Subject: Bench-top vacuum desiccator cabinet

Hello,

We supply teaching and quality-control laboratories, and we need a vacuum desiccator cabinet with shelves. Users dry powders and small parts in open dishes. They want to watch them from the front and both sides without letting air in. We expect to sell 3,000 a year.

It should have at least four shelves. Each must take 5 kg and a 240 x 260 mm batch of dishes 45 mm tall, and must not tip when drawn out 200 mm with that load. Half a kilogram of silica gel goes in as well.

Users pump down to about 1 mbar absolute, shut the cabinet off and leave it for a weekend, 72 hours, at 5 to 40 °C. They must be able to read the vacuum from the front, without power, and nobody must be able to open the door while it is evacuated. The pump and a dry-gas line both stay connected, by vacuum hose of 8 mm bore, and users switch between them by hand. Hoses get pulled, so allow for 50 N. Benches differ, so the hoses must be movable to either side of the cabinet.

With the door shut and all fittings counted, we have 500 mm of width, 500 mm of depth and 420 mm of height. Two cabinets must stack. One person carries it empty, so 12 kg is the limit. Closing and latching the door should take no more than 60 N at the hand. Users wipe it down and wash the loose pieces in neutral detergent; solvents are kept out.

We can pay 280 euros each, with tooling spread over five years. Your works moulds plastics. It tells us that it has no collapsing cores, and that walls much over 5 mm sink on its machines.

Kind regards,
Purchasing, laboratory equipment

---

**What one bar does to a clear box**

Near 1 mbar the air presses with practically 0.1 MPa on every wall, for 72 hours at a time. Over a door seal enclosing about 0.11 m² that is 11 kN. The shelves' 50 N each is small beside it.

Users must see in, so the shell is clear. Glass is heavy and dangerous if it breaks. Polycarbonate (PC) is tough, and I allow it 14 MPa of steady tension against a yield of 62.

The simplest layout is a box of flat bonded sheets. A 350 mm square panel sees 0.287 x 0.1 x 350² / t², which needs t = 16 mm for 14 MPa. The box has 0.81 m² of surface, so it would weigh 15.5 kg against the limit of 12. Its bonded corners would also be vacuum seals, and cutting and polishing sheet costs labour on each of 3,000 cabinets. Moulding suits the price better.

**A thin chamber in a ribbed coat**

The works can't mould a thick wall, and a single 4.5 mm side wall fails. Its straight part is 292 mm high, so the bending moment is 0.1 x 292² / 8 = 1,066 N mm per mm, or 316 MPa.

So the wall is double. The chamber is one seamless moulding, 4.2 mm thick, with ribs outside it, and smooth 3.5 mm panels are welded onto the ribs. At mid-height the two skins of the side lie 33.5 mm apart, and the panel carries 1,066 / 33.5 / 3.5 = 9 MPa. No weld has to hold vacuum, though the welds do carry load.

Roof and floor are arches of 440 mm radius. Their wall works mostly in compression, 0.1 x 440 / 4.2 = 10.5 MPa. The arches push outward at their edges with about 41 N/mm, so beams and hoops run right round the chamber to tie them. The two middle beams work hardest, and their webs thicken round the end cells.

The inside is a plain tapered core, drawn through the mouth with 0.6° of draft. Four outer slides form the ribs of sides, roof and floor.

**A door that is strong without being thick**

A flat 5 mm door would see about 0.287 x 0.1 x 330² / 5² = 125 MPa. The door is therefore dished outward by 50 mm, with a wall of 5 mm measured along the pull. As a cap of about 297 mm radius and 4 mm mean thickness it carries 0.1 x 297 / (2 x 4) = 4 MPa. A shallow shell can snap through, though: the ideal figure is 1.21 x 2,350 x (4 / 297)² = 0.5 MPa, and real shells reach only part of that. About a fifth, usual for such caps, is 0.1 MPa, the load itself, so the dish needs ribs, sized with 72 hours' creep; they cost some view and mass. A 9 mm spigot enters the mouth with 0.5 mm of play and keeps the dish's edge from spreading.

**A seal that a hand can close**

A squeezed rubber cord would need roughly 2.2 MPa x 0.2 x 4 mm x 1,200 mm = 2 kN. That is far beyond a hand. A thin silicone lip bends instead. It stands 3.2 mm proud and folds 1.8 mm when the door is latched. It leans outward, so the outside air presses it onto the flange.

Vacuum then pulls the door in by another 1.4 mm, which the slotted hinge knuckles allow, until a narrow land beside the groove meets the flange. The land takes the 11 kN and the rubber is spared. Nobody can pull the door open against that load.

The latches only hold the door against the lip, so bought metal toggles would be wasted money. Each latch is one polypropylene (PP) moulding with a living hinge. Vacuum takes the load off the catch, so two spring fingers click behind ridges and keep the flap shut.

**Shelves between tapered walls**

Five shelves fit at 60 mm pitch. Each is 289 x 304 mm. Rails moulded into the chamber would have to taper along its depth and would grow from 4.5 to 4.5 + 2 x 270 x tan 0.6° = 10 mm solid. Instead, a flat rack with all five rails is welded to each side wall.

Drawn out 200 mm, a shelf has its centre 30 mm beyond the rails' front ends. The keepers above its two rails hold its rear edge down with 50 x 30 / 122 = 12 N in all.

**Two hoses, one valve, four places**

Two separate taps could both be left open, and would then feed dry gas straight to the pump. One three-way plug valve can't do that and costs less. Its lever points forward for the front hose and rearward for the rear one; up or down shuts both. The narrowest passage is 4.2 mm.

The rotor is HDPE in a PP body, on a 1:5 taper, so a spring can take up wear. The body is cheap, but a pulled hose bends it: 50 N at a barb's end acts up to 49 mm from the port, which is 2.5 N m. The stem under the lock nut is therefore G3/8, where this makes about 2,470 / 290 = 8.5 MPa. The G1/4 thread below is weaker: if the nut's clamp relaxes, it sees about 2,470 / 132 = 19 MPa, so it must be worked out with its notches and creep before release.

Four identical ports, two a side, let the valve move. Three plugs close the rest.

**Reading the vacuum**

A bought 50 mm dial gauge, -1 to 0 bar, sits in a pocket in the door. A square socket keeps it upright, and a cap screwed on from inside seals it.

**Tools and bought parts**

Nearly everything is injection moulded, since 15,000 cabinets in five years can carry the tools. One side-panel tool serves both sides, and one roof-panel tool serves roof and floor. The lip seal is compression moulded as an endless ring. Hinge pins are cold-headed, and the gauge's small inlet is turned. The gauge, O-rings, screws, clips and feet are bought.

**Putting it together**

1. Weld in the racks, then weld on the side, roof, floor and back panels. Stick in the feet.
2. Build the valve, screw it and the plugs into their ports, and set the valve level with its lock nut.
3. Screw the latches to the flange, outside the seal.
4. Fit gauge, cap and gasket to the door. Hang it and clip the pins.
5. Leak-test behind a guard, then add shelves and tray.

**Check against the brief**

- *Size:* met. 454 mm wide over valve and hinge, 422 mm deep over the door's dish, 381 mm high, against 500, 500 and 420.
- *Mass:* met as drawn, 10.8 kg, which leaves 1.2 kg for the door's ribs and the deeper beams; the sum must be done again with them. Grooves in the sides take the hands.
- *View:* met, but upright ribs divide the sides into panes up to 46 mm wide, and the door's ribs will cross the front view.
- *Shelves:* met on the four lower ones, which have 50 mm of height and 272 x 294 mm of room. The fifth lies under the arch and takes 45 mm dishes only near its middle.
- *5 kg, drawn 200 mm:* to be tested, since the racks' welds are untried. The rails' front ends take 31 N each. At the rails' tips, 11.5 mm out, that would make 6 x 31 x 11.5 / (10 x 2.5²) = 34 MPa in rails 2.5 mm thick if 10 mm of rail shares it, against 14 allowed. The rails are therefore 4.5 mm thick, which brings it to 6 x 31 x 11.5 / (10 x 4.5²) = 11 MPa and leaves room for the shelf's own weight.
- *Silica gel:* met, 0.85 litres or about 0.6 kg.
- *Vacuum for 72 hours, 5 to 40 °C:* missed by the plain dish, otherwise to be tested. I estimate about 14 MPa of tension at the ends of the middle beams and at the corners of the door's spigot, which leaves no reserve, and the welds are untried. The first cabinet gets a 72-hour proof test at 40 °C behind a guard. That shows no margin, so another must be pressed in a tank of water until it fails, with its panels drilled through into every closed cell, or the pressure would miss the chamber's wall. How far the pressure rises in 72 hours isn't shown either: silicone lets air through, and the plastics give off vapour. That must be worked out, then measured with the valve shut, and Purchasing must say what rise is allowed.
- *Reading without power; door locked by vacuum:* met, but the dial is marked only every 20 mbar, so it can't confirm 1 mbar. Purchasing must say whether that is enough.
- *Hoses:* met for 8 mm bore and for either side. On the left the valve goes in the rear port, since in the front one its forward hose would run into the open door. The 50 N pull is to be tested: upward or downward it twists the valve with 2 N m, which the lock nut's grip must hold.
- *Stacking:* to be tested. Recesses in the roof take the upper feet, over ribs, but only 1 mm is left between the two cabinets and their doors, before the rubber feet settle under load. Thicker feet must widen that gap; 39 mm of height is free.
- *60 N at the hand:* to be tested. I estimate 45 N to press the door home and 16 N to close each latch; friction of the dry lip decides the first.
- *Washing:* met. Shelves, tray and gasket come out without tools.
- *Walls near 5 mm:* missed at some rib junctions, which are about 6 mm and may sink. They must be slimmed and the beams deepened in return, for which there is height and width to spare, and the beams' stress then worked out again.
- *Price:* not costed. Parts, labour and a share of the tools must be added up against the 280 euros before release. Moulding, shared panel tools, one valve and one-piece latches serve it.

**Not yet in the model that follows**

- A stiffer door: no release without it and the tests above.
- Slimmer rib junctions and deeper beams: the tools for the body and its panels wait for these.
- Thicker feet, for a wider gap between stacked cabinets.

design.py (build123d, millimetres) builds the pieces and their assembly, and ends with product, the parts list, where each made piece names the folder of its shop programs. Its other words: bodies: what moves as one, the first standing still; joins: how the copies of a body hold; joints: a tree, each at 0 in the pose drawn; after: joints that move first; holds_by: the pair that keeps a setting, or hand, or load; loose: taken away before the rest moves; stops: copies that meet at the end of a range; springs: their two ends; order: each copy with the way it comes from, and how far; show: about six seconds of the product at work; comes_out: pulls right out; bends: pressed aside as the other moves; limbs: a latch, tab or flap that bends as part of its piece; carries: the load of its use; yearly: how many are made in a year; spec: the ratings, loads, sizes and flows of such a product; turn: leaves its place by turning. Part 1 of 2:

FILE: design.py
from functools import cache
from math import cos, radians, sin, tan

from build123d import *


DRAFT, FINE_DRAFT = 1, 0.6

# Body: origin in the middle of the mouth, y toward the back
WIDTH, DEPTH, HEIGHT, EDGE_R = 360, 364, 378, 4
MOUTH_W, MOUTH_H, ARCH_R, MOUTH_R = 301, 345, 440, 15
WALL, PANEL_T = 4.2, 3.5
LEDGE, LEDGE_R, LEDGE_WEB, SIDE_LEDGE = 2.2, 3, 1.5, 1.4  # the roof, floor and side panels are welded into rebates
FLANGE, DECK, PLATE, BEAM_T, RIB, CELL_RIB, CELL, CELL_R = 4.5, 3.8, 4, 3.4, 3, 2.4, 30, 1
FRONT_BEAM_Y, MID_BEAM, BAY_L, BAY_W, BAY_R, SIDE_BEAM_Z, FLANGE_RIBS, BEAM_RIBS = 25, 20, 139, 294, 2, 157.5, 12, 9
BAY_BLEND = 5  # the bays' corners run into the beams on a flat arc of this length
HAUNCH, HAUNCH_CORE, END_CELL_X, END_CELL_R = 2, 8.5, 140, 6  # the middle beam's webs thicken round its end cells, and the side cells core the junction
MID_Y = FRONT_BEAM_Y + BAY_L + MID_BEAM / 2
BAY_Y = [MID_Y + side * (BAY_L + MID_BEAM) / 2 for side in (-1, 1)]
BEAM_Y = [y + side * BAY_L / 2 for y in BAY_Y for side in (-1, 1)]
HOOP_PITCH, HOOP_T = 40, 2.8  # beams and hoops run right round the chamber, under the panels
HOOP_Y = [y + side * HOOP_PITCH / 2 for y in BAY_Y for side in (-1, 1)]
POST_Y = [(BEAM_Y[0] + HOOP_Y[0]) / 2, HOOP_Y[0], HOOP_Y[-1], (BEAM_Y[-1] + HOOP_Y[-1]) / 2]  # ribs of the side beams; the two long cells between them are hand grooves
TAB_W, TAB_R = 10, 5  # the side panel's tabs reach over these ribs
VAULT_R = ARCH_R + 10.5  # the seat of the roof and floor panels
BULGE, BULGE_BASE, BULGE_R, BULGE_SLOPE = 6, (274, 300), 60, 7
BACK_Y, BACK_BLEND, BACK_RIBS, BACK_PITCH, BACK_RIB = 335, 8, 5, 56, 3.2  # the back is a ribbed double wall too
BODY_L = DEPTH - PANEL_T
SHELF_PITCH, SHELF_COUNT, LOWEST_SHELF_Z = 60, 5, -122
SHELF_Z = [LOWEST_SHELF_Z + k * SHELF_PITCH for k in range(SHELF_COUNT)]
RACK_Y, RACK_L, RACK_T, RACK_POSTS, RUNNER_W = 12, 270, 1.5, 115, 16  # rails drawn with the core would grow to 10 mm solid, so each side has a rack welded in
RAIL, KEEPER, RAIL_GAP = (268, 4.5, 11.5), (230, 2, 8.5), 6.5  # length, thickness and reach
FOOT_D, FOOT_H, FOOT_SINK, FOOT_X, FOOT_Y = 25, 5, 2, 164.5, (POST_Y[0], BEAM_Y[-1])  # each foot stands under a rib
CENTRE_Z = HEIGHT / 2 + FOOT_H - FOOT_SINK

# Ports and studs: G1/4 (ISO 228), sealed by an O-ring 14 x 1.5 on a seamless neck, which is wider than the thread
G14_D, G14_CORE, G38_D, G_PITCH = 13.16, 11.8, 16.66, 1.337
PORT_X, PORT_Z, PORT_D = 184, -134, 20.4
PORT_PILOT, PORT_TAP, PORT_DRILL, PORT_DEEP, PORT_CORED = 6, 28.5, 31, 40, 11.7
GLAND_D, GLAND_L, NECK_D, NECK_L, STUD_L, STUD_BORE, PORT_CORD = 16.3, 3, 14, 5, 26, 6.5, 1.5
PLUG_AF, PLUG_H, NUT_AF, NUT_H = 22, 4, 22, 6  # the valve's lock nut runs on G3/8, so that the stem bears a knock

# Hinges
PIVOT_X, PIVOT_Y, HINGE_Z, HINGE_H = -195, 13, 90, 60
LUG_H, LUG_W, LUG_R, KNUCKLE_W, KNUCKLE_PLAY = 17, 25, 10, 15, 0.6
KNUCKLE_DROP, KNUCKLE_LEAN = 0.4, 0.09  # the knuckles are set off by their play, so that the door is centred as it hangs on lugs and pins
PIN_D, PIN_HOLE, PIN_SLOT, PIN_L, PIN_HEAD_D, PIN_HEAD_H, PIN_HEAD_R = 6, 6.1, 6.2, 63, 10, 3, 2.5
CLIP_D, CLIP_T, CLIP_AT = 5, 0.7, 60.4  # groove for a DIN 6799 clip, size 5

# Door: origin in the middle of its sealing face; depths run outward
DOOR_T, DOOR_PARTING, DOOR_WALL, DOOR_R, DOOR_EDGE_R = 32, 18, 5, 6, 4
DOOR_GAP = 1.4  # from the flange when latched; vacuum closes it
DOOR_FACE, DISH_RISE = 2, 50
DISH_TO = DOOR_FACE + DISH_RISE
DISH_SLOPES = [(0, 286, 0.3, 22, 12), (26, 204, 14, 24, 18), (39, 136, 14, 20, 20)]  # rise, square, bulge of its sides and of its ends, corner
DISH_MIDDLE = [DISH_SLOPES[-1], (46, 80, 8, 11, 14), (DISH_RISE, 30, 0.3, 0.5, 10)]
GROOVE_IN, GROOVE_OUT, GROOVE_DEEP, GROOVE_WALL, LAND = 1.5, 8.4, 8.4, 2.4, 22  # outward from the mouth; the groove's depth
SPIGOT_H, SPIGOT_IN, SPIGOT_PLAY, SPIGOT_LEAD, SPIGOT_CORE = 9, 3.5, 0.5, 2, 1.2
LAND_FULL, GATE_MARK_D, STUB_D = 230, 26, 5
CATCH_L, CATCH_H, CATCH_FROM, CATCH_TO, BEAD = 25, 7.5, 14, 20, 1
NUB_H, NUB_AT, NUB_FROM = 0.9, 3.7, 16  # a ridge on each end of the catch, long enough for the door's travel
GRIP_L, GRIP_H, GRIP_END = 76, 10, 5
LEAF_FROM, LEAF_TO, LEAF_RIB = 7, 26, 2
GASKET_H, GASKET_FOOT, GASKET_BARB_AT, GASKET_GRIP = 11.6, 5.6, 3.4, 0.5  # barbed foot and lip, 50 Shore A
LIP_ROOT, LIP_REACH, LIP_TIP, LIP_FLAT = 4, 11, 0.8, 0.5  # the lip lies low enough to slide on the dry flange, and folds clear of the door's face

# Gauge: bought, 50 mm dial, back entry G1/4; its window and movement are left out
GAUGE_X, GAUGE_Z, GAUGE_Y = -90, 110, 6  # y: the shoulder of its thread
GAUGE_D, GAUGE_DEEP, GAUGE_NECK, GAUGE_AF, GAUGE_THREAD, GAUGE_TIP, GAUGE_TIP_D = 49, 27.5, 8, 14, 11, 2, 5
POCKET_D, POCKET_FLOOR, SOCKET_H, SOCKET_WALL, STEM_HOLE = 51, 3.5, 5, 2, 13.6  # a square socket holds the dial upright
CAP_Y, CAP_D, CAP_L, CAP_RELIEF = GAUGE_Y + POCKET_FLOOR, 31, 14, 0.5
CAP_TUBE_D, GAUGE_CORD, CAP_RING_D, CAP_CORD, FACE_SQUEEZE = 20.4, 3, 14, 2, 0.2  # O-rings under the stem's end and under the cap
CAP_SEAT = GAUGE_THREAD - POCKET_FLOOR + GAUGE_CORD * (1 - FACE_SQUEEZE)
INLET_D, INLET_H, INLET_CHAMFER, INLET_BORE = 12, 5, 1, 1.5
INLET_SHANK, INLET_L, INLET_GROOVE, INLET_GROOVE_D, INLET_HOLE = 5, 3.8, 1, 4.2, 4.9  # knurled and grooved shank

# Latch: origin on the flange's front right corner
LATCH_Z, LATCH_W, LATCH_T, LATCH_BACK, LATCH_OPEN = 105, 60, 4, 27, 50
FLAP_L, FLAP_T, FLAP_STRAIGHT, WEB_T, WEB_L = 50, 3, 22, 0.4, 1.6
FINGER_FROM, FINGER_TO, FINGER_W, FINGER_PLAY, SLIT, SLOT_LEAD = 5.5, 18.8, 3, 0.4, 1.2, 1.5  # the slot's ends are spring fingers that snap behind the nubs
SCREW_X, SCREW_D, SCREW_L, SCREW_PILOT, SCREW_CLEAR, SCREW_HEAD_HOLE, SCREW_SINK = 167, 2.9, 9.5, 2.3, 3.2, 6.5, 2.5
TONGUE_W, TONGUE_L, TONGUE_BOSS_D, TONGUE_BOSS_H = 24, 22, 7, 9.5

# Shelf and tray
SHELF_W, SHELF_D, SHELF_T, SHELF_EDGE, SHELF_H, SHELF_R, SHELF_RIM = 289, 304, 3, 5, 11, 6, 4
GRID, GRID_N, GRID_RIB, GRID_END, GRID_BEAD, VENT_D, VENT_BOSS = 40, 6, 2, 13, 0.6, 4, 7
TRAY_W, TRAY_D, TRAY_H, TRAY_T, TRAY_DRAFT, TRAY_R = 218, 268, 23, 2, 5, 2
PAN_W, PAN_D, PAN_R, TRAY_CORNER, TRAY_STEP, TRAY_HANDLE, TRAY_RIBS = 190, 246, 8, 6, 2.5, 76, (76, 88)

# Valve: origin on the port's face, z along the barrel
STEM_Z, HEX_Z, HEX_AF, BARREL_Z, BARREL_END, BARREL_D, BARREL_PITCH = 0.8, 8, 17, 12, 48, 20, 1.5
BARB_Z, BARB_D, BARB_ROOT, BARB_BASE, BARB_FROM, BARB_PITCH, BARB_L, WAY_D = 29, 9.5, 8.4, 12, 21, 6, 40, 4.2  # for vacuum hose of 8 mm bore
SEAT_FLOOR, SEAT_FROM, SEAT_TO, SEAT_D, SEAT_TAPER, STEM_BORE, STEM_STEP = 16, 21, 37, 14.2, 0.2, 8.5, 2.5
ROTOR_STEP, ROTOR_NECK_D, ROTOR_SHOULDER, ROTOR_WAY, SHAFT_D, SHAFT_FLAT, SHAFT_END = 37.5, 11, 40.8, 5.4, 8.4, 2.7, 59.5
ROTOR_CORD, ROTOR_GLAND = 2, 2.9  # an O-ring 11 x 2 seals between the rotor's neck and the barrel
SPRING_D, SPRING_WIRE, SPRING_COILS, SPRING_FREE = 10.9, 1.1, 2, 11  # it seats the greased rotor with 26 N
COLLAR_Z, COLLAR_END, COLLAR_D, COLLAR_RIBS = 39, 50, 25, 16
LEVER_Z, LEVER_H, HUB_D, LEVER_L, LEVER_WALL, ARM_ROOT, ARM_TIP, LEVER_PILOT = 52, 12.5, 25, 42, 2.2, 14, 9, 9  # the lever stands clear of the collar, so that the rotor can sink into its seat

DOOR_OPEN, DOOR_SWING, LEVER_UP = 93, 186.8, 45
SHELF_OUT = (203, 166, 128, 96, 49)
TRAY_Y, TRAY_LIFT, TRAY_IN = -137, 29.5, 320

X0, Z0 = (Align.MIN, Align.CENTER), (Align.CENTER, Align.CENTER, Align.MIN)
ALONG_Y = Rot(-90, 0, 0)  # turns a piece's z to y
PORTS = [Pos(side * PORT_X, y, PORT_Z) * Rot(0, side * 90, 0) for side in (1, -1) for y in BAY_Y]
SIDES = [Pos(0, MID_Y) * Rot(0, 0, turn) * Plane.YZ.offset(WIDTH / 2 - PANEL_T).location for turn in (0, 180)]
VAULTS = [Pos(0, y) * Rot(0, turn, 0) * Pos(0, 0, MOUTH_H / 2 - ARCH_R + VAULT_R) for turn in (0, 180) for y in BAY_Y]
RACKS = [Pos(side * MOUTH_W / 2, 0, SHELF_Z[2]) * Rot(0, 0, side * FINE_DRAFT) * Pos(0, RACK_Y + RACK_L / 2) * Rot(90, -side * 90, 0) for side in (1, -1)]
LATCH_SCREWS = [(SCREW_X, side * LATCH_Z + k * CELL / 2) for side in (1, -1) for k in (1, -1)]
FEET = [(side * FOOT_X, y) for side in (1, -1) for y in FOOT_Y]


def rise(length, angle):
    return length * tan(radians(angle))


def forward(y):
    """A plane across the cabinet that faces the viewer."""
    return Plane.XZ.offset(-y)


def backward(y, x=0, z=0):
    """A plane across the cabinet that faces the back."""
    return Plane((x, y, z), x_dir=(-1, 0, 0), z_dir=(0, 1, 0))


def drafted(outline, plane, height, draft=DRAFT):
    """An outline raised from a plane, with draft."""
    with BuildPart() as prism:
        with BuildSketch():
            add(outline.sketch)
        extrude(amount=height, taper=draft)
    return prism.part.moved(plane.location)


def turned(points):
    """A solid of revolution about z from its half section (radius, z)."""
    with BuildPart() as solid:
        with BuildSketch(Plane.XZ):
            Polygon(*points, align=None)
        revolve(axis=Axis.Z)
    return solid.part


def bulged(x, y, reach_x, reach_y, corner):
    """Four arcs between the corners (x, y) of a rectangle."""
    with BuildSketch() as outline:
        with BuildLine():
            for s in (1, -1):
                ThreePointArc((s * x, -s * y), (s * reach_x, 0), (s * x, s * y))
                ThreePointArc((s * x, s * y), (0, s * reach_y), (-s * x, s * y))
        make_face()
        fillet(outline.vertices(), corner)
    return outline


def mouth(grow=0):
    """The outline of the opening: straight sides between two arches."""
    with BuildSketch() as outline:
        Rectangle(MOUTH_W + 2 * grow, 2 * MOUTH_H + 4 * grow)
        for side in (1, -1):
            with Locations((0, side * (MOUTH_H / 2 - ARCH_R))):
                Circle(ARCH_R + grow, mode=Mode.INTERSECT)
        fillet(outline.vertices(), MOUTH_R + grow)
    return outline


def round_mouth(section):
    """A section (distance outside the mouth, y) swept once round the opening."""
    with BuildPart() as loop:
        with BuildSketch():
            Polygon(*[(MOUTH_W / 2 + s, y) for s, y in section], align=None)
        sweep(path=(Plane.XZ * mouth().sketch).wire())
    return loop.part


@cache
def shell(grow=WALL):
    """The outside of the wall, or without thickness the chamber: drafted from the mouth and blended into the back."""
    with BuildPart() as room:
        add(drafted(mouth(grow), backward(0), BACK_Y + grow, FINE_DRAFT))
        fillet(room.edges().group_by(Axis.Y)[-1], BACK_BLEND + grow)
    return room.part


def side_cells():
    """The cells of the left flange and side beams, and those under the side panel."""
    reach = (WIDTH - BAY_W) / 2 + LEDGE - LEDGE_WEB + BULGE
    with BuildSketch() as grid:
        with Locations((FLANGE, 0)):
            Rectangle(BEAM_Y[-1] - FLANGE, HEIGHT - 2 * DECK, align=X0)
        for places, size in (([(y, 0) for y in BEAM_Y], (BEAM_T, HEIGHT)),
                             ([(y, 0) for y in HOOP_Y], (HOOP_T, 2 * SIDE_BEAM_Z)),
                             ([(MID_Y, side * SIDE_BEAM_Z) for side in (1, -1)], (BEAM_Y[-1] - BEAM_Y[0], CELL_RIB)),
                             ([(y, side * HEIGHT / 2) for y in POST_Y for side in (1, -1)], (HOOP_T, HEIGHT - 2 * SIDE_BEAM_Z))):
            with Locations(places):
                Rectangle(*size, mode=Mode.SUBTRACT)
        with GridLocations(0, CELL, 1, FLANGE_RIBS):
            Rectangle(2 * FRONT_BEAM_Y, CELL_RIB, mode=Mode.SUBTRACT)
        fillet(grid.vertices(), CELL_R)
    with BuildPart() as cells:
        add(drafted(grid, Plane.YZ.offset(-WIDTH / 2 - BULGE), reach + HAUNCH_CORE, FINE_DRAFT))
        with Locations((0, MID_Y)), GridLocations(0, DEPTH + MID_BEAM, 1, 2):  # only the middle cells reach past the ledges
            Box(WIDTH + 2 * (BULGE - reach), DEPTH, HEIGHT, mode=Mode.SUBTRACT)
        with Locations((END_CELL_R - END_CELL_X, MID_Y)):  # the wall round the middle beam's end cells
            Cylinder(END_CELL_R + LEDGE_WEB, HEIGHT, mode=Mode.SUBTRACT)
        with Locations([(0, y, side * HEIGHT / 2) for y in BAY_Y for side in (1, -1)]):  # the bays' side walls
            Box(BAY_W + 2 * CELL_RIB, BAY_L, HEIGHT - 2 * SIDE_BEAM_Z, mode=Mode.SUBTRACT)
        add(shell(), mode=Mode.SUBTRACT)
    return cells.part


def vault(grow=0):
    """The cylinder on which a roof or floor panel lies; origin on its crown."""
    with BuildPart() as barrel:
        with BuildSketch(Plane.XZ), Locations((0, -VAULT_R)):
            Circle(VAULT_R + grow)
        extrude(amount=BAY_L, both=True)
    return barrel.part


def bay(ribbed=False):
    """The drafted well between two beams, about the same origin."""
    with BuildSketch() as outline:
        if ribbed:
            RectangleRounded(BAY_W - 2 * LEDGE, BAY_L - BEAM_T, LEDGE_R)
            with GridLocations(0, HOOP_PITCH, 1, 4):
                Rectangle(WIDTH, HOOP_T, mode=Mode.SUBTRACT)
            fillet(outline.vertices().filter_by(lambda corner: abs(corner.Y) < (BAY_L - BEAM_T) / 2 - LEDGE_R - CELL_R), CELL_R)
        else:
            RectangleRounded(BAY_W + 2 * BAY_BLEND, BAY_L - BEAM_T, 2 * BAY_BLEND)
            Rectangle(BAY_W, BAY_L, mode=Mode.INTERSECT)
            fillet(outline.vertices().filter_by(lambda corner: abs(corner.X) > BAY_W / 2 - BAY_R), BAY_R)
    return drafted(outline, Plane.XY.offset(HEIGHT / 2 - VAULTS[0].position.Z).reverse(), 2 * (HEIGHT / 2 - SIDE_BEAM_Z), FINE_DRAFT)


def roof_bays():
    """The beams' cells and two bays over the roof, each with two ledges and four hoops for its panel; the floor has the same."""
    last_rib, half, front = (BEAM_RIBS - 1) * CELL / 2, (MID_BEAM - BEAM_T) / 2, BEAM_Y[0] - BEAM_T / 2
    corners = [(last_rib, -half), (END_CELL_X, HAUNCH - half), (END_CELL_X, half - HAUNCH), (last_rib, half)]
    with BuildSketch() as grid:
        Polygon(*[(side * x, MID_Y + side * y) for side in (1, -1) for x, y in corners], align=None)
        fillet(grid.vertices().filter_by(lambda corner: abs(corner.X) > last_rib + CELL_RIB), END_CELL_R)
        with Locations((0, (FLANGE + front) / 2)):
            RectangleRounded(BAY_W - 2 * LEDGE, front - FLANGE, 2 * CELL_R)
        with GridLocations(CELL, 0, BEAM_RIBS, 1):
            Rectangle(CELL_RIB, 2 * DEPTH, mode=Mode.SUBTRACT)
        for span, radius in (((0, BEAM_Y[0]), CELL_R), (BEAM_Y[1:3], 2 * CELL_R)):
            fillet(grid.vertices().filter_by_position(Axis.Y, *span).filter_by(lambda corner: abs(corner.X) < last_rib + CELL_RIB), radius)
    well = bay() - vault() + bay(ribbed=True)
    with BuildPart() as bays:
        add(drafted(grid, Plane((0, 0, HEIGHT / 2), x_dir=(-1, 0, 0), z_dir=(0, 0, -1)), 2 * (HEIGHT / 2 - SIDE_BEAM_Z), FINE_DRAFT))
        with Locations(VAULTS[:2]):
            add(well)
        add(shell(), mode=Mode.SUBTRACT)
    return bays.part


def back_cells():
    with BuildSketch() as grid:
        Rectangle(WIDTH - 2 * DECK, HEIGHT - 2 * DECK)
        with GridLocations(BACK_PITCH, 0, BACK_RIBS, 1):
            Rectangle(BACK_RIB, HEIGHT, mode=Mode.SUBTRACT)
        with GridLocations(0, BACK_PITCH, 1, BACK_RIBS):
            Rectangle(WIDTH, BACK_RIB, mode=Mode.SUBTRACT)
        fillet(grid.vertices(), CELL_R)
    with BuildPart() as cells:
        add(drafted(grid, forward(BODY_L), BODY_L - BEAM_Y[-1] + BEAM_T / 2 - DECK, FINE_DRAFT))
        add(shell(), mode=Mode.SUBTRACT)
    return cells.part


def make_back_panel():
    with BuildPart() as panel:
        with BuildSketch():
            RectangleRounded(WIDTH, HEIGHT, EDGE_R)
        extrude(amount=PANEL_T, taper=DRAFT)
        fillet(panel.edges().group_by(Axis.Z)[-1], EDGE_R / 2)
        Cylinder(STUB_D, 0.8, align=Z0, mode=Mode.SUBTRACT)  # room for the body's gate
    return panel.part


def make_rack():
    """A ladder with a rail under each shelf and a keeper over it; origin on its back, level with the middle shelf's underside."""
    with BuildPart() as rack:
        with BuildSketch(), Locations((0, RAIL_GAP / 2)):
            with GridLocations(0, SHELF_PITCH, 1, SHELF_COUNT):
                RectangleRounded(RACK_L, RUNNER_W, CELL_R)
            with GridLocations(RACK_POSTS, 0, 3, 1):
                Rectangle(RUNNER_W, SHELF_Z[-1] - SHELF_Z[0])
        extrude(amount=RACK_T, taper=DRAFT)
        for y, (length, thick, reach) in ((-RAIL[1] / 2, RAIL), (RAIL_GAP + KEEPER[1] / 2, KEEPER)):
            with BuildSketch(Plane.XY.offset(RACK_T)), Locations((0, y)), GridLocations(0, SHELF_PITCH, 1, SHELF_COUNT):
                SlotOverall(length, thick)
            extrude(amount=reach, taper=FINE_DRAFT)
    return rack.part


def side_plate():
    """A side panel's plate, and its rebate; origin in the middle of its underside."""
    with BuildSketch() as outline:
        Rectangle(BEAM_Y[-1] - BEAM_Y[0] - BEAM_T + 2 * SIDE_LEDGE, HEIGHT - 2 * DECK)
    return drafted(outline, Plane.XY.offset(PANEL_T).reverse(), PANEL_T)


def side_dish(height):
    with BuildSketch() as base:
        RectangleRounded(*BULGE_BASE, BULGE_R)
    return drafted(base, Plane.XY.offset(height), BULGE, 90 - BULGE_SLOPE)


def make_side_panel():
    """A dished skin over the side's ribs, notched at the side beams' cells."""
    ribs = sorted(BEAM_Y + POST_Y)
    with BuildSketch() as notches:
        for y0, y1 in zip(ribs, ribs[1:]):
            if y0 != BEAM_Y[1]:
                with Locations(((y0 + y1) / 2 - MID_Y, 0)), GridLocations(0, HEIGHT, 1, 2):
                    RectangleRounded(y1 - y0 - TAB_W, HEIGHT - 2 * SIDE_BEAM_Z - CELL_RIB, TAB_R)
    with BuildPart() as panel:
        add([side_plate(), side_dish(PANEL_T)])
        add([side_dish(0), drafted(notches, Plane.XY, PANEL_T)], mode=Mode.SUBTRACT)
        with BuildSketch(), Locations([(y - MID_Y, PORT_Z) for y in BAY_Y]):
            Circle(PORT_D / 2 + 0.3)
        extrude(amount=PANEL_T + BULGE, taper=DRAFT, mode=Mode.SUBTRACT)
    return panel.part


def make_vault_panel():
    with BuildPart() as panel:
        add(bay())
        add(vault(PANEL_T), mode=Mode.INTERSECT)
        add(vault(), mode=Mode.SUBTRACT)
    return panel.part


def hinge_lug():
    """A cored lug along z, from the wall's face to the pin and round it."""
    reach = -PIVOT_X - MOUTH_W / 2 - WALL
    with BuildSketch() as core:
        RectangleRounded(LUG_H - 2 * RIB, LUG_W - 2 * CELL_RIB, CELL_R)
    with BuildPart() as lug:
        with BuildSketch(Plane.XY.offset(-1)):
            Rectangle(LUG_H + 2 * rise(reach, FINE_DRAFT), LUG_W)
        extrude(amount=reach + LUG_R + 1, taper=FINE_DRAFT)
        fillet(lug.faces().sort_by(Axis.Z)[-1].edges().filter_by(Axis.X), LUG_R)
        add(drafted(core, Plane.XY.offset(reach + LUG_R).reverse(), reach + LUG_R - 0.5, FINE_DRAFT), mode=Mode.SUBTRACT)
    return lug.part


def port_hole(tapped):
    """A port under its face: gland, room for the stud's neck, thread, and the passage through the wall."""
    pilot = NECK_D / 2 + 0.2
    cored = [(PORT_CORED / 2 - rise(deep - PORT_PILOT, FINE_DRAFT), -deep) for deep in (PORT_PILOT, PORT_DRILL + 0.2, PORT_DEEP)]
    thread = [(G14_D / 2, -PORT_PILOT), (G14_D / 2, -PORT_TAP), (G14_CORE / 2, -PORT_TAP), (G14_CORE / 2, -PORT_DRILL), cored[1]]
    return turned([(0, 0), (GLAND_D / 2 + 0.4, 0), (GLAND_D / 2, -0.8), (GLAND_D / 2, -GLAND_L), (pilot, -GLAND_L), (pilot, -PORT_PILOT),
                   *(thread if tapped else cored[:1]), cored[2], (0, -PORT_DEEP)])


def screw_holes():
    with BuildPart() as holes:
        for d, deep in ((SCREW_HEAD_HOLE, SCREW_SINK), (SCREW_CLEAR, FLANGE + 1)):
            with BuildSketch(Plane.XZ), Locations(LATCH_SCREWS):
                Circle(d / 2)
            extrude(amount=-deep)
    return holes.part


@cache
def make_body(drilled=True):
    with BuildPart() as block:
        with BuildSketch(Plane.XZ):
            RectangleRounded(WIDTH, HEIGHT, EDGE_R)
        extrude(amount=-BODY_L)
        with Locations(SIDES):
            add(side_plate(), mode=Mode.SUBTRACT)
            add(side_dish(0))
        for side in (1, -1):  # recesses for the feet, and for those of a cabinet above
            with BuildSketch(Plane.XY.offset(side * HEIGHT / 2)), Locations(FEET):
                Circle(FOOT_D / 2 + 0.3)
            extrude(amount=-side * FOOT_SINK, mode=Mode.SUBTRACT)
    with BuildPart() as lugs:
        with Locations([Pos(-MOUTH_W / 2 - WALL, PIVOT_Y, side * HINGE_Z + k * (HINGE_H - LUG_H) / 2) * Rot(0, -90, 0) for side in (1, -1) for k in (1, -1)]):
            add(hinge_lug())
        with Locations(PORTS):
            add(turned([(0, 0), (PORT_D / 2 - 0.4, 0), (PORT_D / 2, -PORT_DEEP), (0, -PORT_DEEP)]))
    with BuildPart() as holes:
        add(screw_holes())
        with Locations(PORTS):
            add(port_hole(drilled))
        if drilled:
            with Locations((PIVOT_X, PIVOT_Y)):
                Cylinder(PIN_HOLE / 2, HEIGHT)
    cells, bays = side_cells(), roof_bays()
    with BuildPart() as body:
        add(block.part)
        add([cells, cells.mirror(Plane.YZ), bays, bays.mirror(Plane.XY), back_cells()], mode=Mode.SUBTRACT, clean=False)
        add(lugs.part, clean=False)
        add([shell(0), holes.part], mode=Mode.SUBTRACT)
    return body.part


def dish(depth):
    """The door's low pyramid, with bowed slopes and a crowned middle; its base lies at that depth."""
    with BuildPart() as pyramid:
        for sections in (DISH_SLOPES, DISH_MIDDLE):
            for out, square, sides, ends, corner in sections:
                with BuildSketch(forward(-depth - out)):
                    add(bulged(square / 2, square / 2, square / 2 + sides, square / 2 + ends, corner).sketch)
            loft()
    return pyramid.part


def gauge_pocket():
    """The gauge's collar outside the door, its housing inside, and the room in them."""
    r, flat, knee = POCKET_D / 2, CAP_D / 2, GAUGE_Y - GAUGE_NECK + 1
    gland, gland_y = CAP_RING_D / 2 + CAP_CORD + 0.1, CAP_Y - CAP_CORD * (1 - FACE_SQUEEZE)
    collar = turned([(0, -DOOR_T), (r + PLATE, -DOOR_T), (r + PLATE + 0.5, -DOOR_WALL), (0, -DOOR_WALL)])
    housing = turned([(0, -DISH_TO), (r + PLATE + 0.7, -DISH_TO), (r + PLATE + 0.3, -DOOR_PARTING), (r + PLATE, knee + 1.5), (flat + 1.5, CAP_Y), (0, CAP_Y)])
    with BuildPart() as room:
        add(turned([(0, -DISH_TO - 10), (r + 0.6, -DISH_TO - 10), (r, knee), (flat + 0.5, GAUGE_Y), (STEM_HOLE / 2, GAUGE_Y), (STEM_HOLE / 2, gland_y), (gland, gland_y), (gland, CAP_Y), (0, CAP_Y)]))
        with BuildSketch(Plane.XY.offset(GAUGE_Y).reverse()):
            RectangleRounded(GAUGE_AF + 0.3 + 2 * SOCKET_WALL, GAUGE_AF + 0.3 + 2 * SOCKET_WALL, SOCKET_WALL)
            Rectangle(GAUGE_AF + 0.3, GAUGE_AF + 0.3, mode=Mode.SUBTRACT)
        extrude(amount=SOCKET_H, taper=DRAFT, mode=Mode.SUBTRACT)
    return [Pos(GAUGE_X, 0, GAUGE_Z) * ALONG_Y * shape for shape in (collar, housing, room.part)]


def door_catch():
    """A hollow catch on the door's free edge. Its bead takes the gasket's push; its nubs keep the flap shut while vacuum unloads the bead."""
    x, front, end = WIDTH / 2, -CATCH_TO, CATCH_L / 2
    with BuildPart() as catch:
        with BuildSketch():
            Polygon((x - 1, -CATCH_FROM), (x - 1, front), (x + LATCH_T + 0.2, front), (x + LATCH_T + 0.2 + BEAD, front - BEAD), (x + LATCH_T + 0.5 + BEAD, front - BEAD),
                    (x + CATCH_H, front + 1.2), (x + CATCH_H, -NUB_FROM), (x + LATCH_T, -CATCH_FROM), align=None)
        extrude(amount=end, both=True)
        with BuildSketch(forward(-NUB_FROM)):
            Polygon((x + NUB_AT, end), (x + CATCH_H, end), (x + NUB_AT + NUB_H + 0.5, end + NUB_H), (x + NUB_AT + NUB_H, end + NUB_H), align=None)
            mirror(about=Plane.XZ)
        extrude(amount=CATCH_TO - 1.2 - NUB_FROM)
        with Locations((x - 2, -DOOR_PARTING, 0)):
            Box(2 * CATCH_H, CATCH_TO, CATCH_L - 5, align=(Align.MIN, Align.MIN, Align.CENTER), mode=Mode.SUBTRACT)
    return catch.part


def door_grip():
    """A bowed finger ledge with end walls."""
    x = WIDTH / 2
    with BuildSketch() as ends, GridLocations(0, GRIP_L - RIB, 1, 2):
        Rectangle(GRIP_END + 2, RIB)
    with BuildPart() as grip:
        with BuildSketch(forward(-DOOR_PARTING)):
            with BuildLine():
                Polyline((x + GRIP_END, GRIP_L / 2), (x - 2, GRIP_L / 2), (x - 2, -GRIP_L / 2), (x + GRIP_END, -GRIP_L / 2))
                ThreePointArc((x + GRIP_END, -GRIP_L / 2), (x + GRIP_H, 0), (x + GRIP_END, GRIP_L / 2))
            make_face()
        extrude(amount=RIB)
        add(drafted(ends, backward(-DOOR_PARTING, x + GRIP_END / 2 - 1), GRIP_H))
    return grip.part


def knuckle_slot(side):
    """The pin's hole in the upper (1) or lower (-1) knuckle is long by the door's gap, so that vacuum can seat the door."""
    with BuildPart() as slot:
        with BuildSketch(), Locations((PIVOT_X + side * KNUCKLE_LEAN, PIVOT_Y + DOOR_GAP / 2)):
            SlotCenterToCenter(DOOR_GAP, PIN_SLOT, rotation=90)
        extrude(amount=HINGE_H, both=True)
    return slot.part


def door_hinge(side):
    """A cored leaf on the door's edge, and the hollow knuckle that reaches back to the pin."""
    span, tall = KNUCKLE_W / 2 + 1 - PIVOT_X - WIDTH / 2, HINGE_H - 2 * LUG_H - 2 * KNUCKLE_PLAY
    reach, cell = LEAF_FROM + PIVOT_Y + DOOR_GAP, (HINGE_H - CELL_RIB) / 3
    with BuildSketch() as core:
        RectangleRounded(KNUCKLE_W - 2 * RIB, tall - 2 * RIB, CELL_R)
    with BuildPart() as knuckle:
        with BuildSketch():
            Rectangle(KNUCKLE_W, tall + 2 * rise(reach, FINE_DRAFT))
        extrude(amount=reach + KNUCKLE_W / 2, taper=FINE_DRAFT)
        fillet(knuckle.faces().sort_by(Axis.Z)[-1].edges().filter_by(Axis.Y), KNUCKLE_W / 2 - 0.5)
        add(drafted(core, Plane.XY.offset(reach + KNUCKLE_W / 2).reverse(), reach + KNUCKLE_W / 2), mode=Mode.SUBTRACT)
    with BuildSketch() as leaf:
        RectangleRounded(span + RIB, HINGE_H, CELL_R)
    with BuildSketch() as cells, GridLocations(0, cell, 1, 3):
        RectangleRounded(span - RIB, cell - LEAF_RIB, CELL_R / 2)
    parting = backward(-DOOR_PARTING, (RIB - span - WIDTH) / 2)
    with BuildPart() as hinge:
        add([drafted(leaf, parting, DOOR_PARTING - LEAF_FROM), drafted(leaf, parting.reverse(), LEAF_TO - DOOR_PARTING)])
        add(drafted(cells, parting.offset(DOOR_PARTING - LEAF_TO), LEAF_TO - LEAF_FROM - RIB), mode=Mode.SUBTRACT)
        add(knuckle.part.moved(backward(-LEAF_FROM, PIVOT_X, -KNUCKLE_DROP).location))
        add(knuckle_slot(side), mode=Mode.SUBTRACT)
    return hinge.part


def gasket_channel():
    """The spigot with the land that seats on the flange, the rib behind the gasket's groove, and the core behind the spigot."""
    a, b, plate, floor = GROOVE_IN - GROOVE_WALL, GROOVE_OUT + GROOVE_WALL, -DOOR_FACE - DOOR_WALL, -GROOVE_DEEP - RIB
    return [round_mouth([(-SPIGOT_IN, -DOOR_FACE), (0.12 - SPIGOT_IN, SPIGOT_H), (-SPIGOT_LEAD, SPIGOT_H), (-SPIGOT_PLAY - 0.03, DOOR_GAP + 0.4), (-SPIGOT_PLAY, 0),
                         (GROOVE_IN + 1, 0), (GROOVE_IN + 1, -DOOR_FACE)]),
            round_mouth([(a, plate), (a + 0.1, floor), (b - 0.1, floor), (b, plate)]),
            round_mouth([(-SPIGOT_IN, plate), (SPIGOT_CORE - SPIGOT_IN, plate + SPIGOT_CORE), (a - 0.05, plate + SPIGOT_CORE), (a, plate)])]


@cache
def make_door():
    collar, housing, pocket = gauge_pocket()
    spigot, channel, core = gasket_channel()
    with BuildSketch() as outline:
        RectangleRounded(WIDTH, HEIGHT, DOOR_R)
    with BuildSketch() as inside_rim:
        RectangleRounded(WIDTH - 2 * PLATE, HEIGHT - 2 * PLATE, DOOR_R - RIB)
    with BuildPart() as door:
        add([drafted(outline, forward(-DOOR_PARTING), DOOR_T - DOOR_PARTING), drafted(outline, backward(-DOOR_PARTING), DOOR_PARTING - DOOR_FACE)])
        fillet(door.edges().group_by(Axis.Y)[-1], DOOR_EDGE_R)
        add(drafted(inside_rim, backward(-DOOR_T), DOOR_T - DOOR_FACE - DOOR_WALL), mode=Mode.SUBTRACT)
        add([spigot, channel, dish(DOOR_FACE + DOOR_WALL), collar])
        add(dish(DOOR_FACE) - housing, mode=Mode.SUBTRACT)
        add(housing.split(backward(-DOOR_FACE - 1)))
        add([pocket, core], mode=Mode.SUBTRACT)
        with BuildSketch(forward(-DOOR_FACE)):  # step outside the gasket
            add(outline.sketch)
            add(mouth(LAND).sketch, mode=Mode.SUBTRACT)
            Rectangle(LAND_FULL, HEIGHT, mode=Mode.SUBTRACT)
        extrude(amount=0.8, mode=Mode.SUBTRACT)
        add(round_mouth([(GROOVE_IN - 0.08, 0), (GROOVE_IN, -GROOVE_DEEP), (GROOVE_OUT, -GROOVE_DEEP), (GROOVE_OUT + 0.08, 0)]), mode=Mode.SUBTRACT)
        with BuildSketch(forward(-DISH_TO - DOOR_WALL)):  # recess round the sprue's stub
            Circle(GATE_MARK_D / 2)
            Circle(STUB_D / 2, mode=Mode.SUBTRACT)
        extrude(amount=-1, mode=Mode.SUBTRACT)
        add(door_grip())
        with Locations((0, 0, LATCH_Z), (0, 0, -LATCH_Z)):
            add(door_catch())
        add([Pos(0, 0, side * HINGE_Z) * door_hinge(side) for side in (1, -1)])
    return door.part


def make_gasket():
    """A barbed foot that grips the groove, and a lip that leans toward the air, which presses it on."""
    a, b = GROOVE_IN, GROOVE_OUT
    barb, foot, tip = (height - GROOVE_DEEP for height in (GASKET_BARB_AT, GASKET_FOOT, GASKET_H))
    return round_mouth([(a, foot), (a, barb), (a - GASKET_GRIP, barb), (a + 0.3, -GROOVE_DEEP), (b - 0.3, -GROOVE_DEEP), (b + GASKET_GRIP, barb), (b, barb), (b, foot),
                        (a + LIP_ROOT, foot), (LIP_REACH, tip - LIP_TIP), (LIP_REACH, tip), (LIP_REACH - LIP_FLAT, tip)])


FLAP = Pos(LATCH_T - WEB_T / 2, 0) * Rot(0, 0, LATCH_OPEN - 90)  # x along the open flap, y out of its outer face
SLOT_FROM, SLOT_TO, SLOT_L = CATCH_FROM - 1, CATCH_TO + DOOR_GAP + 0.1, CATCH_L + 2 * (FINGER_PLAY + FINGER_W + SLIT)
TONGUE_Y = FLANGE + rise(BULGE, FINE_DRAFT)


def on_flap(along, out):
    """A point of the open flap's section, in the latch's x and y."""
    return tuple((FLAP * Pos(along, out)).position)[:2]


def pilot_hole(length):
    """A cored hole for a tapping screw, widening along z."""
    return turned([(0, 0), (SCREW_PILOT / 2 - 0.05, 0), (SCREW_PILOT / 2 - 0.05 + rise(length, FINE_DRAFT), length), (0, length)])


def make_latch():
    """Strip, two tongues and a slotted flap on a living hinge, as moulded: with the flap open."""
    face, web, half = WEB_T / 2, WEB_L / 2, LATCH_W / 2
    with BuildSketch() as slot:
        with Locations((SLOT_FROM, 0)):
            Rectangle(SLOT_TO - SLOT_FROM, SLOT_L, align=X0)
        with Locations((FINGER_FROM, 0)), GridLocations(0, SLOT_L - 2 * SLIT - FINGER_W, 1, 2):
            Rectangle(FINGER_TO - FINGER_FROM, FINGER_W + 2 * SLIT, align=X0)
            Rectangle(FINGER_TO - FINGER_FROM, FINGER_W, align=X0, mode=Mode.SUBTRACT)
    with BuildPart() as flap:
        with BuildSketch():
            Polygon((-web, face), (-web, -face), (web, -face), (web + FLAP_T, face - FLAP_T), (FLAP_L + 1, face - FLAP_T), (FLAP_L + 1, face), align=None)
        extrude(amount=half, both=True)
        with BuildSketch(Plane.XZ):
            with BuildLine():
                Polyline((FLAP_STRAIGHT, half - 0.5), (web, half), (-web, half), (-web, -half), (web, -half), (FLAP_STRAIGHT, 0.5 - half))
                EllipticalCenterArc((FLAP_STRAIGHT, 0), FLAP_L - FLAP_STRAIGHT, half - 0.5, start_angle=-90, arc_size=180)
            make_face()
        extrude(amount=LATCH_T, both=True, mode=Mode.INTERSECT)
        add(drafted(slot, Plane((0, face - FLAP_T, 0), x_dir=(1, 0, 0), z_dir=(0, 1, 0)), LATCH_T), mode=Mode.SUBTRACT)
        with BuildSketch():  # lead-in for the catch
            Polygon((FINGER_TO, face), (FINGER_TO, face - FLAP_T), (SLOT_TO + SLOT_LEAD, face - FLAP_T), (SLOT_TO, face - 1), (SLOT_TO, face), align=None)
        extrude(amount=SLOT_L / 2, both=True, mode=Mode.SUBTRACT)
    with BuildPart() as latch:
        with BuildSketch():
            Polygon((0, TONGUE_Y), (0.1, 2), on_flap(-web, -face), on_flap(-web, face), (FLAP_T, LATCH_BACK), (0.3, LATCH_BACK), align=None)
        extrude(amount=half, both=True)
        with BuildSketch(Plane.YZ):
            Polygon((0, -half), (TONGUE_Y, -half), (LATCH_BACK, 0.5 - half), (LATCH_BACK, half - 0.5), (TONGUE_Y, half), (0, half), align=None)
        extrude(amount=LATCH_T, mode=Mode.INTERSECT)
        add(flap.part.moved(FLAP))
        with BuildSketch(Plane.XY.offset(CELL / 2), Plane.XY.offset(-CELL / 2)):  # tongues bear on the flange's drafted back
            Polygon((1, TONGUE_Y), (1, TONGUE_Y + RIB), (-TONGUE_L, TONGUE_Y + RIB), (-TONGUE_L, TONGUE_Y + rise(TONGUE_L, FINE_DRAFT)), (0, TONGUE_Y), align=None)
        extrude(amount=TONGUE_W / 2, both=True)
        with Locations([Pos(SCREW_X - WIDTH / 2, TONGUE_Y, z) * ALONG_Y for z in (CELL / 2, -CELL / 2)]):
            add(turned([(0, 1), (TONGUE_BOSS_D / 2, 1), (TONGUE_BOSS_D / 2 - 0.2, TONGUE_BOSS_H), (0, TONGUE_BOSS_H)]))
            add(pilot_hole(TONGUE_BOSS_H), mode=Mode.SUBTRACT)
    return latch.part


def make_shelf():
    """Origin in the middle of the underside, on which it slides."""
    with BuildSketch() as inside_rim:
        RectangleRounded(SHELF_W - 2 * SHELF_RIM, SHELF_D - 2 * SHELF_RIM, SHELF_R - 3)
    with BuildSketch() as lengthwise, GridLocations(GRID, 0, GRID_N, 1):
        Rectangle(GRID_RIB, SHELF_D - 2 * GRID_END)
    with BuildSketch() as crosswise, GridLocations(0, GRID, 1, GRID_N):
        Rectangle(SHELF_W - 2 * GRID_END, GRID_RIB)
    with BuildSketch() as bosses, GridLocations(GRID, GRID, GRID_N, GRID_N):
        Circle(VENT_BOSS / 2)
    with BuildPart() as shelf:
        with BuildSketch():
            RectangleRounded(SHELF_W, SHELF_D, SHELF_R)
        extrude(amount=SHELF_EDGE, taper=2)
        add(drafted(inside_rim, Plane.XY.offset(SHELF_EDGE).reverse(), SHELF_EDGE - SHELF_T, 20), mode=Mode.SUBTRACT)
        for plane, height in ((Plane.XY.reverse(), SHELF_H - SHELF_EDGE), (Plane.XY.offset(SHELF_T), GRID_BEAD)):  # a bead over each rib hides its sink
            add([drafted(ribs, plane, height) for ribs in (lengthwise, crosswise, bosses)])
        with GridLocations(GRID, GRID, GRID_N, GRID_N):
            Cylinder(VENT_D / 2, 2 * SHELF_H, mode=Mode.SUBTRACT)
    return shelf.part


def under_tray_rim():
    """All that lies under the rim, which steps up to a handle on each long side."""
    level = TRAY_H - TRAY_STEP - TRAY_T
    with BuildPart() as under:
        with BuildSketch(Plane.YZ):
            Rectangle(2 * TRAY_D, 2 * level)
            with Locations((0, level + TRAY_STEP / 2)):
                Trapezoid(TRAY_HANDLE - TRAY_T, TRAY_STEP, 70)
        extrude(amount=TRAY_W, both=True)
    return under.part


def make_tray():
    top, x, y, flare = TRAY_H - TRAY_STEP, PAN_W / 2 + TRAY_CORNER, PAN_D / 2 + TRAY_CORNER, rise(TRAY_STEP, TRAY_DRAFT)
    with BuildSketch() as outside:
        RectangleRounded(PAN_W + 2 * (TRAY_T + flare), PAN_D + 2 * (TRAY_T + flare), PAN_R + TRAY_T)
    with BuildSketch() as inside:
        RectangleRounded(PAN_W + 2 * flare, PAN_D + 2 * flare, PAN_R)
    brim = Plane.XY.offset(TRAY_H).reverse()
    with BuildPart() as tray:
        with BuildSketch(Plane.XY.offset(top - TRAY_T)):
            add(bulged(x, y, TRAY_W / 2, TRAY_D / 2, PAN_R + TRAY_CORNER).sketch)
        extrude(amount=TRAY_T + TRAY_STEP, taper=2)
        add(under_tray_rim(), mode=Mode.SUBTRACT)
        add(drafted(outside, brim, TRAY_H, TRAY_DRAFT))
        fillet(tray.edges().group_by(Axis.Z)[0], TRAY_R + TRAY_T)
        add(drafted(inside, brim, TRAY_H - TRAY_T, TRAY_DRAFT), mode=Mode.SUBTRACT)
        fillet(tray.faces().filter_by(Plane.XY).sort_by(Axis.Z)[1].edges(), TRAY_R)
        with BuildSketch(Plane.YZ):
            for s in (1, -1):
                Polygon((s * (TRAY_HANDLE / 2 + 1), top), (s * TRAY_D, top), (s * TRAY_D, TRAY_H), (s * TRAY_HANDLE / 2, TRAY_H), align=None)
        extrude(amount=TRAY_W, both=True, mode=Mode.SUBTRACT)
        with BuildSketch(Plane.XY.offset(TRAY_T)):
            with GridLocations(TRAY_RIBS[0], 0, 2, 1):
                Rectangle(1.5, PAN_D - 3)
            with GridLocations(0, TRAY_RIBS[1], 1, 2):
                Rectangle(PAN_W - 3, 1.5)
        extrude(amount=1)
    return tray.part


STUD = [(0, -STUD_L), (G14_D / 2 - 1, -STUD_L), (G14_D / 2, 1 - STUD_L), (G14_D / 2, -NECK_L), (NECK_D / 2 - rise(NECK_L, FINE_DRAFT), 1.2 - NECK_L)]


def seat_r(z):
    return (SEAT_D - SEAT_TAPER * (SEAT_TO - z)) / 2


def stud_bore(end):
    return turned([(0, -STUD_L), (STUD_BORE / 2, -STUD_L), (STUD_BORE / 2 - 0.3, end), (0, end)])


def valve_seat():
    """The bore of the stem, the tapered seat, and the room for the O-ring and the collar's spigot."""
    r = SEAT_D / 2
    return turned([(0, STEM_STEP), (STEM_BORE / 2 - 0.15, STEM_STEP), (STEM_BORE / 2, SEAT_FLOOR - 1), (seat_r(SEAT_FROM) - 0.05, SEAT_FLOOR), (seat_r(SEAT_FROM), SEAT_FROM),
                   (r + 0.05, SEAT_TO + 0.5), (r + 0.15, BARREL_END - 0.5), (r + 0.4, BARREL_END), (0, BARREL_END)])


BARBS = [Pos(0, 0, BARB_Z) * Rot(side * 90, 0, 0) for side in (1, -1)]  # front, rear


def barb_bore():
    return turned([(0, 0), (WAY_D / 2, 0), (WAY_D / 2 + 0.35, BARB_L), (0, BARB_L)])


def make_valve_body():
    teeth = [point for z in (BARB_L - k * BARB_PITCH for k in (3, 2, 1)) for point in ((BARB_ROOT / 2, z), (BARB_D / 2, z), (BARB_D / 2, z + 0.6))]
    with BuildPart() as valve:
        add(turned([*STUD, (NECK_D / 2, STEM_Z), (G38_D / 2, STEM_Z), (G38_D / 2, BARREL_Z), (BARREL_D / 2 - 1, BARREL_Z), (BARREL_D / 2, BARREL_Z + 1.5),
                    (BARREL_D / 2, BARREL_END - 0.8), (BARREL_D / 2 - 0.8, BARREL_END), (0, BARREL_END)]))
        with BuildSketch(Plane.XY.offset(HEX_Z)):
            RegularPolygon(HEX_AF / 2, 6, major_radius=False, rotation=30)
        extrude(amount=BARREL_Z - HEX_Z)
        with Locations(BARBS):
            add(turned([(0, 0), (BARB_BASE / 2, 0), (BARB_BASE / 2, BARB_FROM - 1), (BARB_ROOT / 2, BARB_FROM), *teeth, (BARB_ROOT / 2 - 0.2, BARB_L), (0, BARB_L)]))
            add(barb_bore(), mode=Mode.SUBTRACT)
        add([valve_seat(), stud_bore(STEM_STEP)], mode=Mode.SUBTRACT)
    return valve.part


ROTOR_FROM, ROTOR_TO, ROTOR_GATE_Y = SEAT_FROM + 1, SEAT_TO - 1, 2.6
SPRING_L = BARREL_END - ROTOR_SHOULDER


def rotor_bore():
    return turned([(0, ROTOR_FROM), (3.6, ROTOR_FROM), (3.4, ROTOR_STEP - 0.5), (2, ROTOR_SHOULDER - 1.5), (1.9, BARREL_END - 1.5), (0, BARREL_END - 1.5)])


def rotor_way():
    """Wider than the barbs' bores, since moulded tapers seat up to 0.5 mm high or low."""
    return BARBS[0] * turned([(0, 0), (ROTOR_WAY / 2, 0), (ROTOR_WAY / 2 + 0.35, BARB_L), (0, BARB_L)])


def make_rotor():
    """A tapered plug, open toward the chamber; its side hole and flat point as the lever does."""
    bore, way, neck, r = rotor_bore(), rotor_way(), ROTOR_NECK_D / 2, SHAFT_D / 2
    with BuildPart() as rotor:
        add(turned([(0, ROTOR_FROM), (seat_r(ROTOR_FROM) - 0.3, ROTOR_FROM), (seat_r(ROTOR_FROM + 0.4), ROTOR_FROM + 0.4), (seat_r(ROTOR_TO), ROTOR_TO), (seat_r(ROTOR_TO) - 0.05, ROTOR_STEP),
                    (neck, ROTOR_STEP), (neck, ROTOR_SHOULDER - 0.4), (neck - 0.2, ROTOR_SHOULDER), (r, ROTOR_SHOULDER), (r - 0.16, SHAFT_END - 0.4), (r - 0.5, SHAFT_END), (0, SHAFT_END)]))
        add([bore, way], mode=Mode.SUBTRACT)
        with Locations((0, 0, SHAFT_END - LEVER_PILOT)):
            add(pilot_hole(LEVER_PILOT), mode=Mode.SUBTRACT)
        with Locations(Pos(0, -SHAFT_FLAT, LEVER_Z - 0.3) * Rot(-FINE_DRAFT, 0, 0)):
            Box(SHAFT_D, SHAFT_D, LEVER_H, align=(Align.CENTER, Align.MAX, Align.MIN), mode=Mode.SUBTRACT)
    return rotor.part


def make_rotor_spring():
    with BuildPart() as spring:
        Cylinder(SPRING_D / 2, SPRING_L, align=Z0)
        Hole(SPRING_D / 2 - SPRING_WIRE)
    return spring.part

def make_collar():
    """It is screwed home on the barrel's end. Its floor backs the spring, and its spigot closes the O-ring's gland without pressing the ring."""
    spigot = ROTOR_STEP + ROTOR_GLAND
    with BuildPart() as collar:
        with BuildSketch(Plane.XY.offset(COLLAR_Z)):
            Circle(COLLAR_D / 2)
        extrude(amount=COLLAR_END - COLLAR_Z, taper=DRAFT)
        with BuildSketch(Plane.XY.offset(COLLAR_Z)), PolarLocations(COLLAR_D / 2, COLLAR_RIBS):
            Rectangle(3, 2.2)
        extrude(amount=BARREL_END - COLLAR_Z, taper=2)
        add(turned([(0, COLLAR_Z), (BARREL_D / 2, COLLAR_Z), (BARREL_D / 2, BARREL_END), (SEAT_D / 2, BARREL_END), (SEAT_D / 2 - 0.1, spigot),
                    (ROTOR_NECK_D / 2 + 0.3, spigot), (ROTOR_NECK_D / 2 + 0.2, BARREL_END), (SHAFT_D / 2 + 0.1, BARREL_END), (SHAFT_D / 2 + 0.05, COLLAR_END), (0, COLLAR_END)]), mode=Mode.SUBTRACT)
    return collar.part


def make_lever():
    """Hub and hollow arm; the arm points along -y."""
    under, floor = Plane.XY.offset(LEVER_Z), SHAFT_END - LEVER_Z
    with BuildPart() as lever:
        for inset, mode in ((0, Mode.ADD), (LEVER_WALL, Mode.SUBTRACT)):
            with BuildSketch(under) as arm:
                Polygon((ARM_ROOT / 2 - inset, 0), (inset - ARM_ROOT / 2, 0), (inset - ARM_TIP / 2, inset - LEVER_L), (ARM_TIP / 2 - inset, inset - LEVER_L), align=None)
                fillet(arm.vertices().group_by(Axis.Y)[0], 3.5 - inset)
            extrude(amount=LEVER_H - 1.5 - inset, taper=2, mode=mode)
            with BuildSketch(under):
                Circle(HUB_D / 2 - inset)
            extrude(amount=LEVER_H - inset, taper=2, mode=mode)
            if mode == Mode.ADD:
                fillet(lever.edges().group_by(Axis.Z)[-1], 1.2)
        add(turned([(0, LEVER_Z), (SHAFT_D / 2 + LEVER_WALL, LEVER_Z), (SHAFT_D / 2 + LEVER_WALL + 0.2, LEVER_Z + LEVER_H - 1), (0, LEVER_Z + LEVER_H - 1)]))
        with BuildSketch(under):
            Circle(SHAFT_D / 2 + 0.05)
            with Locations((0, -SHAFT_FLAT - 0.1)):
                Rectangle(SHAFT_D, SHAFT_D, align=(Align.CENTER, Align.MAX), mode=Mode.SUBTRACT)
        extrude(amount=floor, taper=FINE_DRAFT, mode=Mode.SUBTRACT)
        with Locations((0, ROTOR_GATE_Y, SHAFT_END)):  # room for the rotor's gate
            Cylinder(1.3, 0.8, align=Z0, mode=Mode.SUBTRACT)
        with Locations(under.offset(LEVER_H)):
            CounterBoreHole(SCREW_CLEAR / 2, SCREW_HEAD_HOLE / 2 + 0.5, LEVER_H - floor - LEVER_WALL)
    return lever.part


def hexagon_head(flats, height):
    with BuildPart() as head:
        with BuildSketch():
            RegularPolygon(flats / 2, 6, major_radius=False, rotation=30)
        extrude(amount=height, taper=DRAFT)
        Cone(flats, flats / 2 - 0.5, height, align=Z0, mode=Mode.INTERSECT)
    return head.part


def make_lock_nut():
    with BuildPart() as nut:
        add(hexagon_head(NUT_AF, NUT_H))
        Hole(G38_D / 2)
    return nut.part


def make_plug():
    with BuildPart() as plug:
        add([turned([*STUD, (NECK_D / 2, 0), (0, 0)]), hexagon_head(PLUG_AF, PLUG_H)])
        add(stud_bore(PLUG_H - RIB), mode=Mode.SUBTRACT)
    return plug.part


def make_hinge_pin():
    r = PIN_D / 2
    with BuildPart() as pin:
        with BuildSketch(Plane.XZ) as half:
            Polygon((0, PIN_HEAD_H), (PIN_HEAD_D / 2, PIN_HEAD_H), (PIN_HEAD_D / 2, 0), (r, 0), (r, -CLIP_AT), (CLIP_D / 2, -CLIP_AT), (CLIP_D / 2, -CLIP_AT - CLIP_T - 0.05),
                    (r, -CLIP_AT - CLIP_T - 0.05), (r, 0.5 - PIN_L), (r - 0.5, -PIN_L), (0, -PIN_L), align=None)
            fillet(half.vertices().group_by(Axis.Y)[-1].sort_by(Axis.X)[-1], PIN_HEAD_R)
        revolve(axis=Axis.Z)
    return pin.part


def make_gauge_cap():
    """A nut with a small hole through its end, tightened by hand: it draws the gauge into its socket and squeezes both O-rings."""
    r, tube, web = CAP_D / 2, CAP_TUBE_D / 2, CAP_L - RIB
    return turned([(G14_D / 2, 0), (tube, 0), (tube + 0.2, web), (r - RIB - 0.1, web), (r - RIB + 0.1, CAP_RELIEF), (r, CAP_RELIEF), (r - 0.3, CAP_L - 1.5), (r - 1.8, CAP_L),
                   (INLET_HOLE / 2, CAP_L), (INLET_HOLE / 2, CAP_SEAT), (G14_D / 2, CAP_SEAT)])


def make_gauge_inlet():
    """A restrictor that spares the gauge the rush of air; its shank points to -z."""
    r, head = INLET_SHANK / 2, INLET_D / 2
    return turned([(INLET_BORE / 2, INLET_H), (head - INLET_CHAMFER, INLET_H), (head, INLET_H - INLET_CHAMFER), (head, 0), (INLET_GROOVE_D / 2, 0), (INLET_GROOVE_D / 2, -INLET_GROOVE),
                   (r, -INLET_GROOVE), (r, 0.5 - INLET_L), (r - 0.5, -INLET_L), (INLET_BORE / 2, -INLET_L)])


# Bought parts
DIAL_Z = GAUGE_NECK + GAUGE_DEEP - 5


def make_gauge_stem():
    with BuildPart() as stem:
        Box(GAUGE_AF, GAUGE_AF, GAUGE_NECK, align=Z0)
        with Locations(Plane.XY.reverse()):
            Cylinder(G14_D / 2, GAUGE_THREAD, align=Z0)
        chamfer(stem.edges().group_by(Axis.Z)[0], G_PITCH / 2)
        with Locations(Plane.XY.reverse()):
            Cylinder(GAUGE_TIP_D / 2, GAUGE_THREAD + GAUGE_TIP, align=Z0)
            Cylinder(GAUGE_TIP_D / 4, GAUGE_THREAD + GAUGE_TIP, align=Z0, mode=Mode.SUBTRACT)
    return stem.part
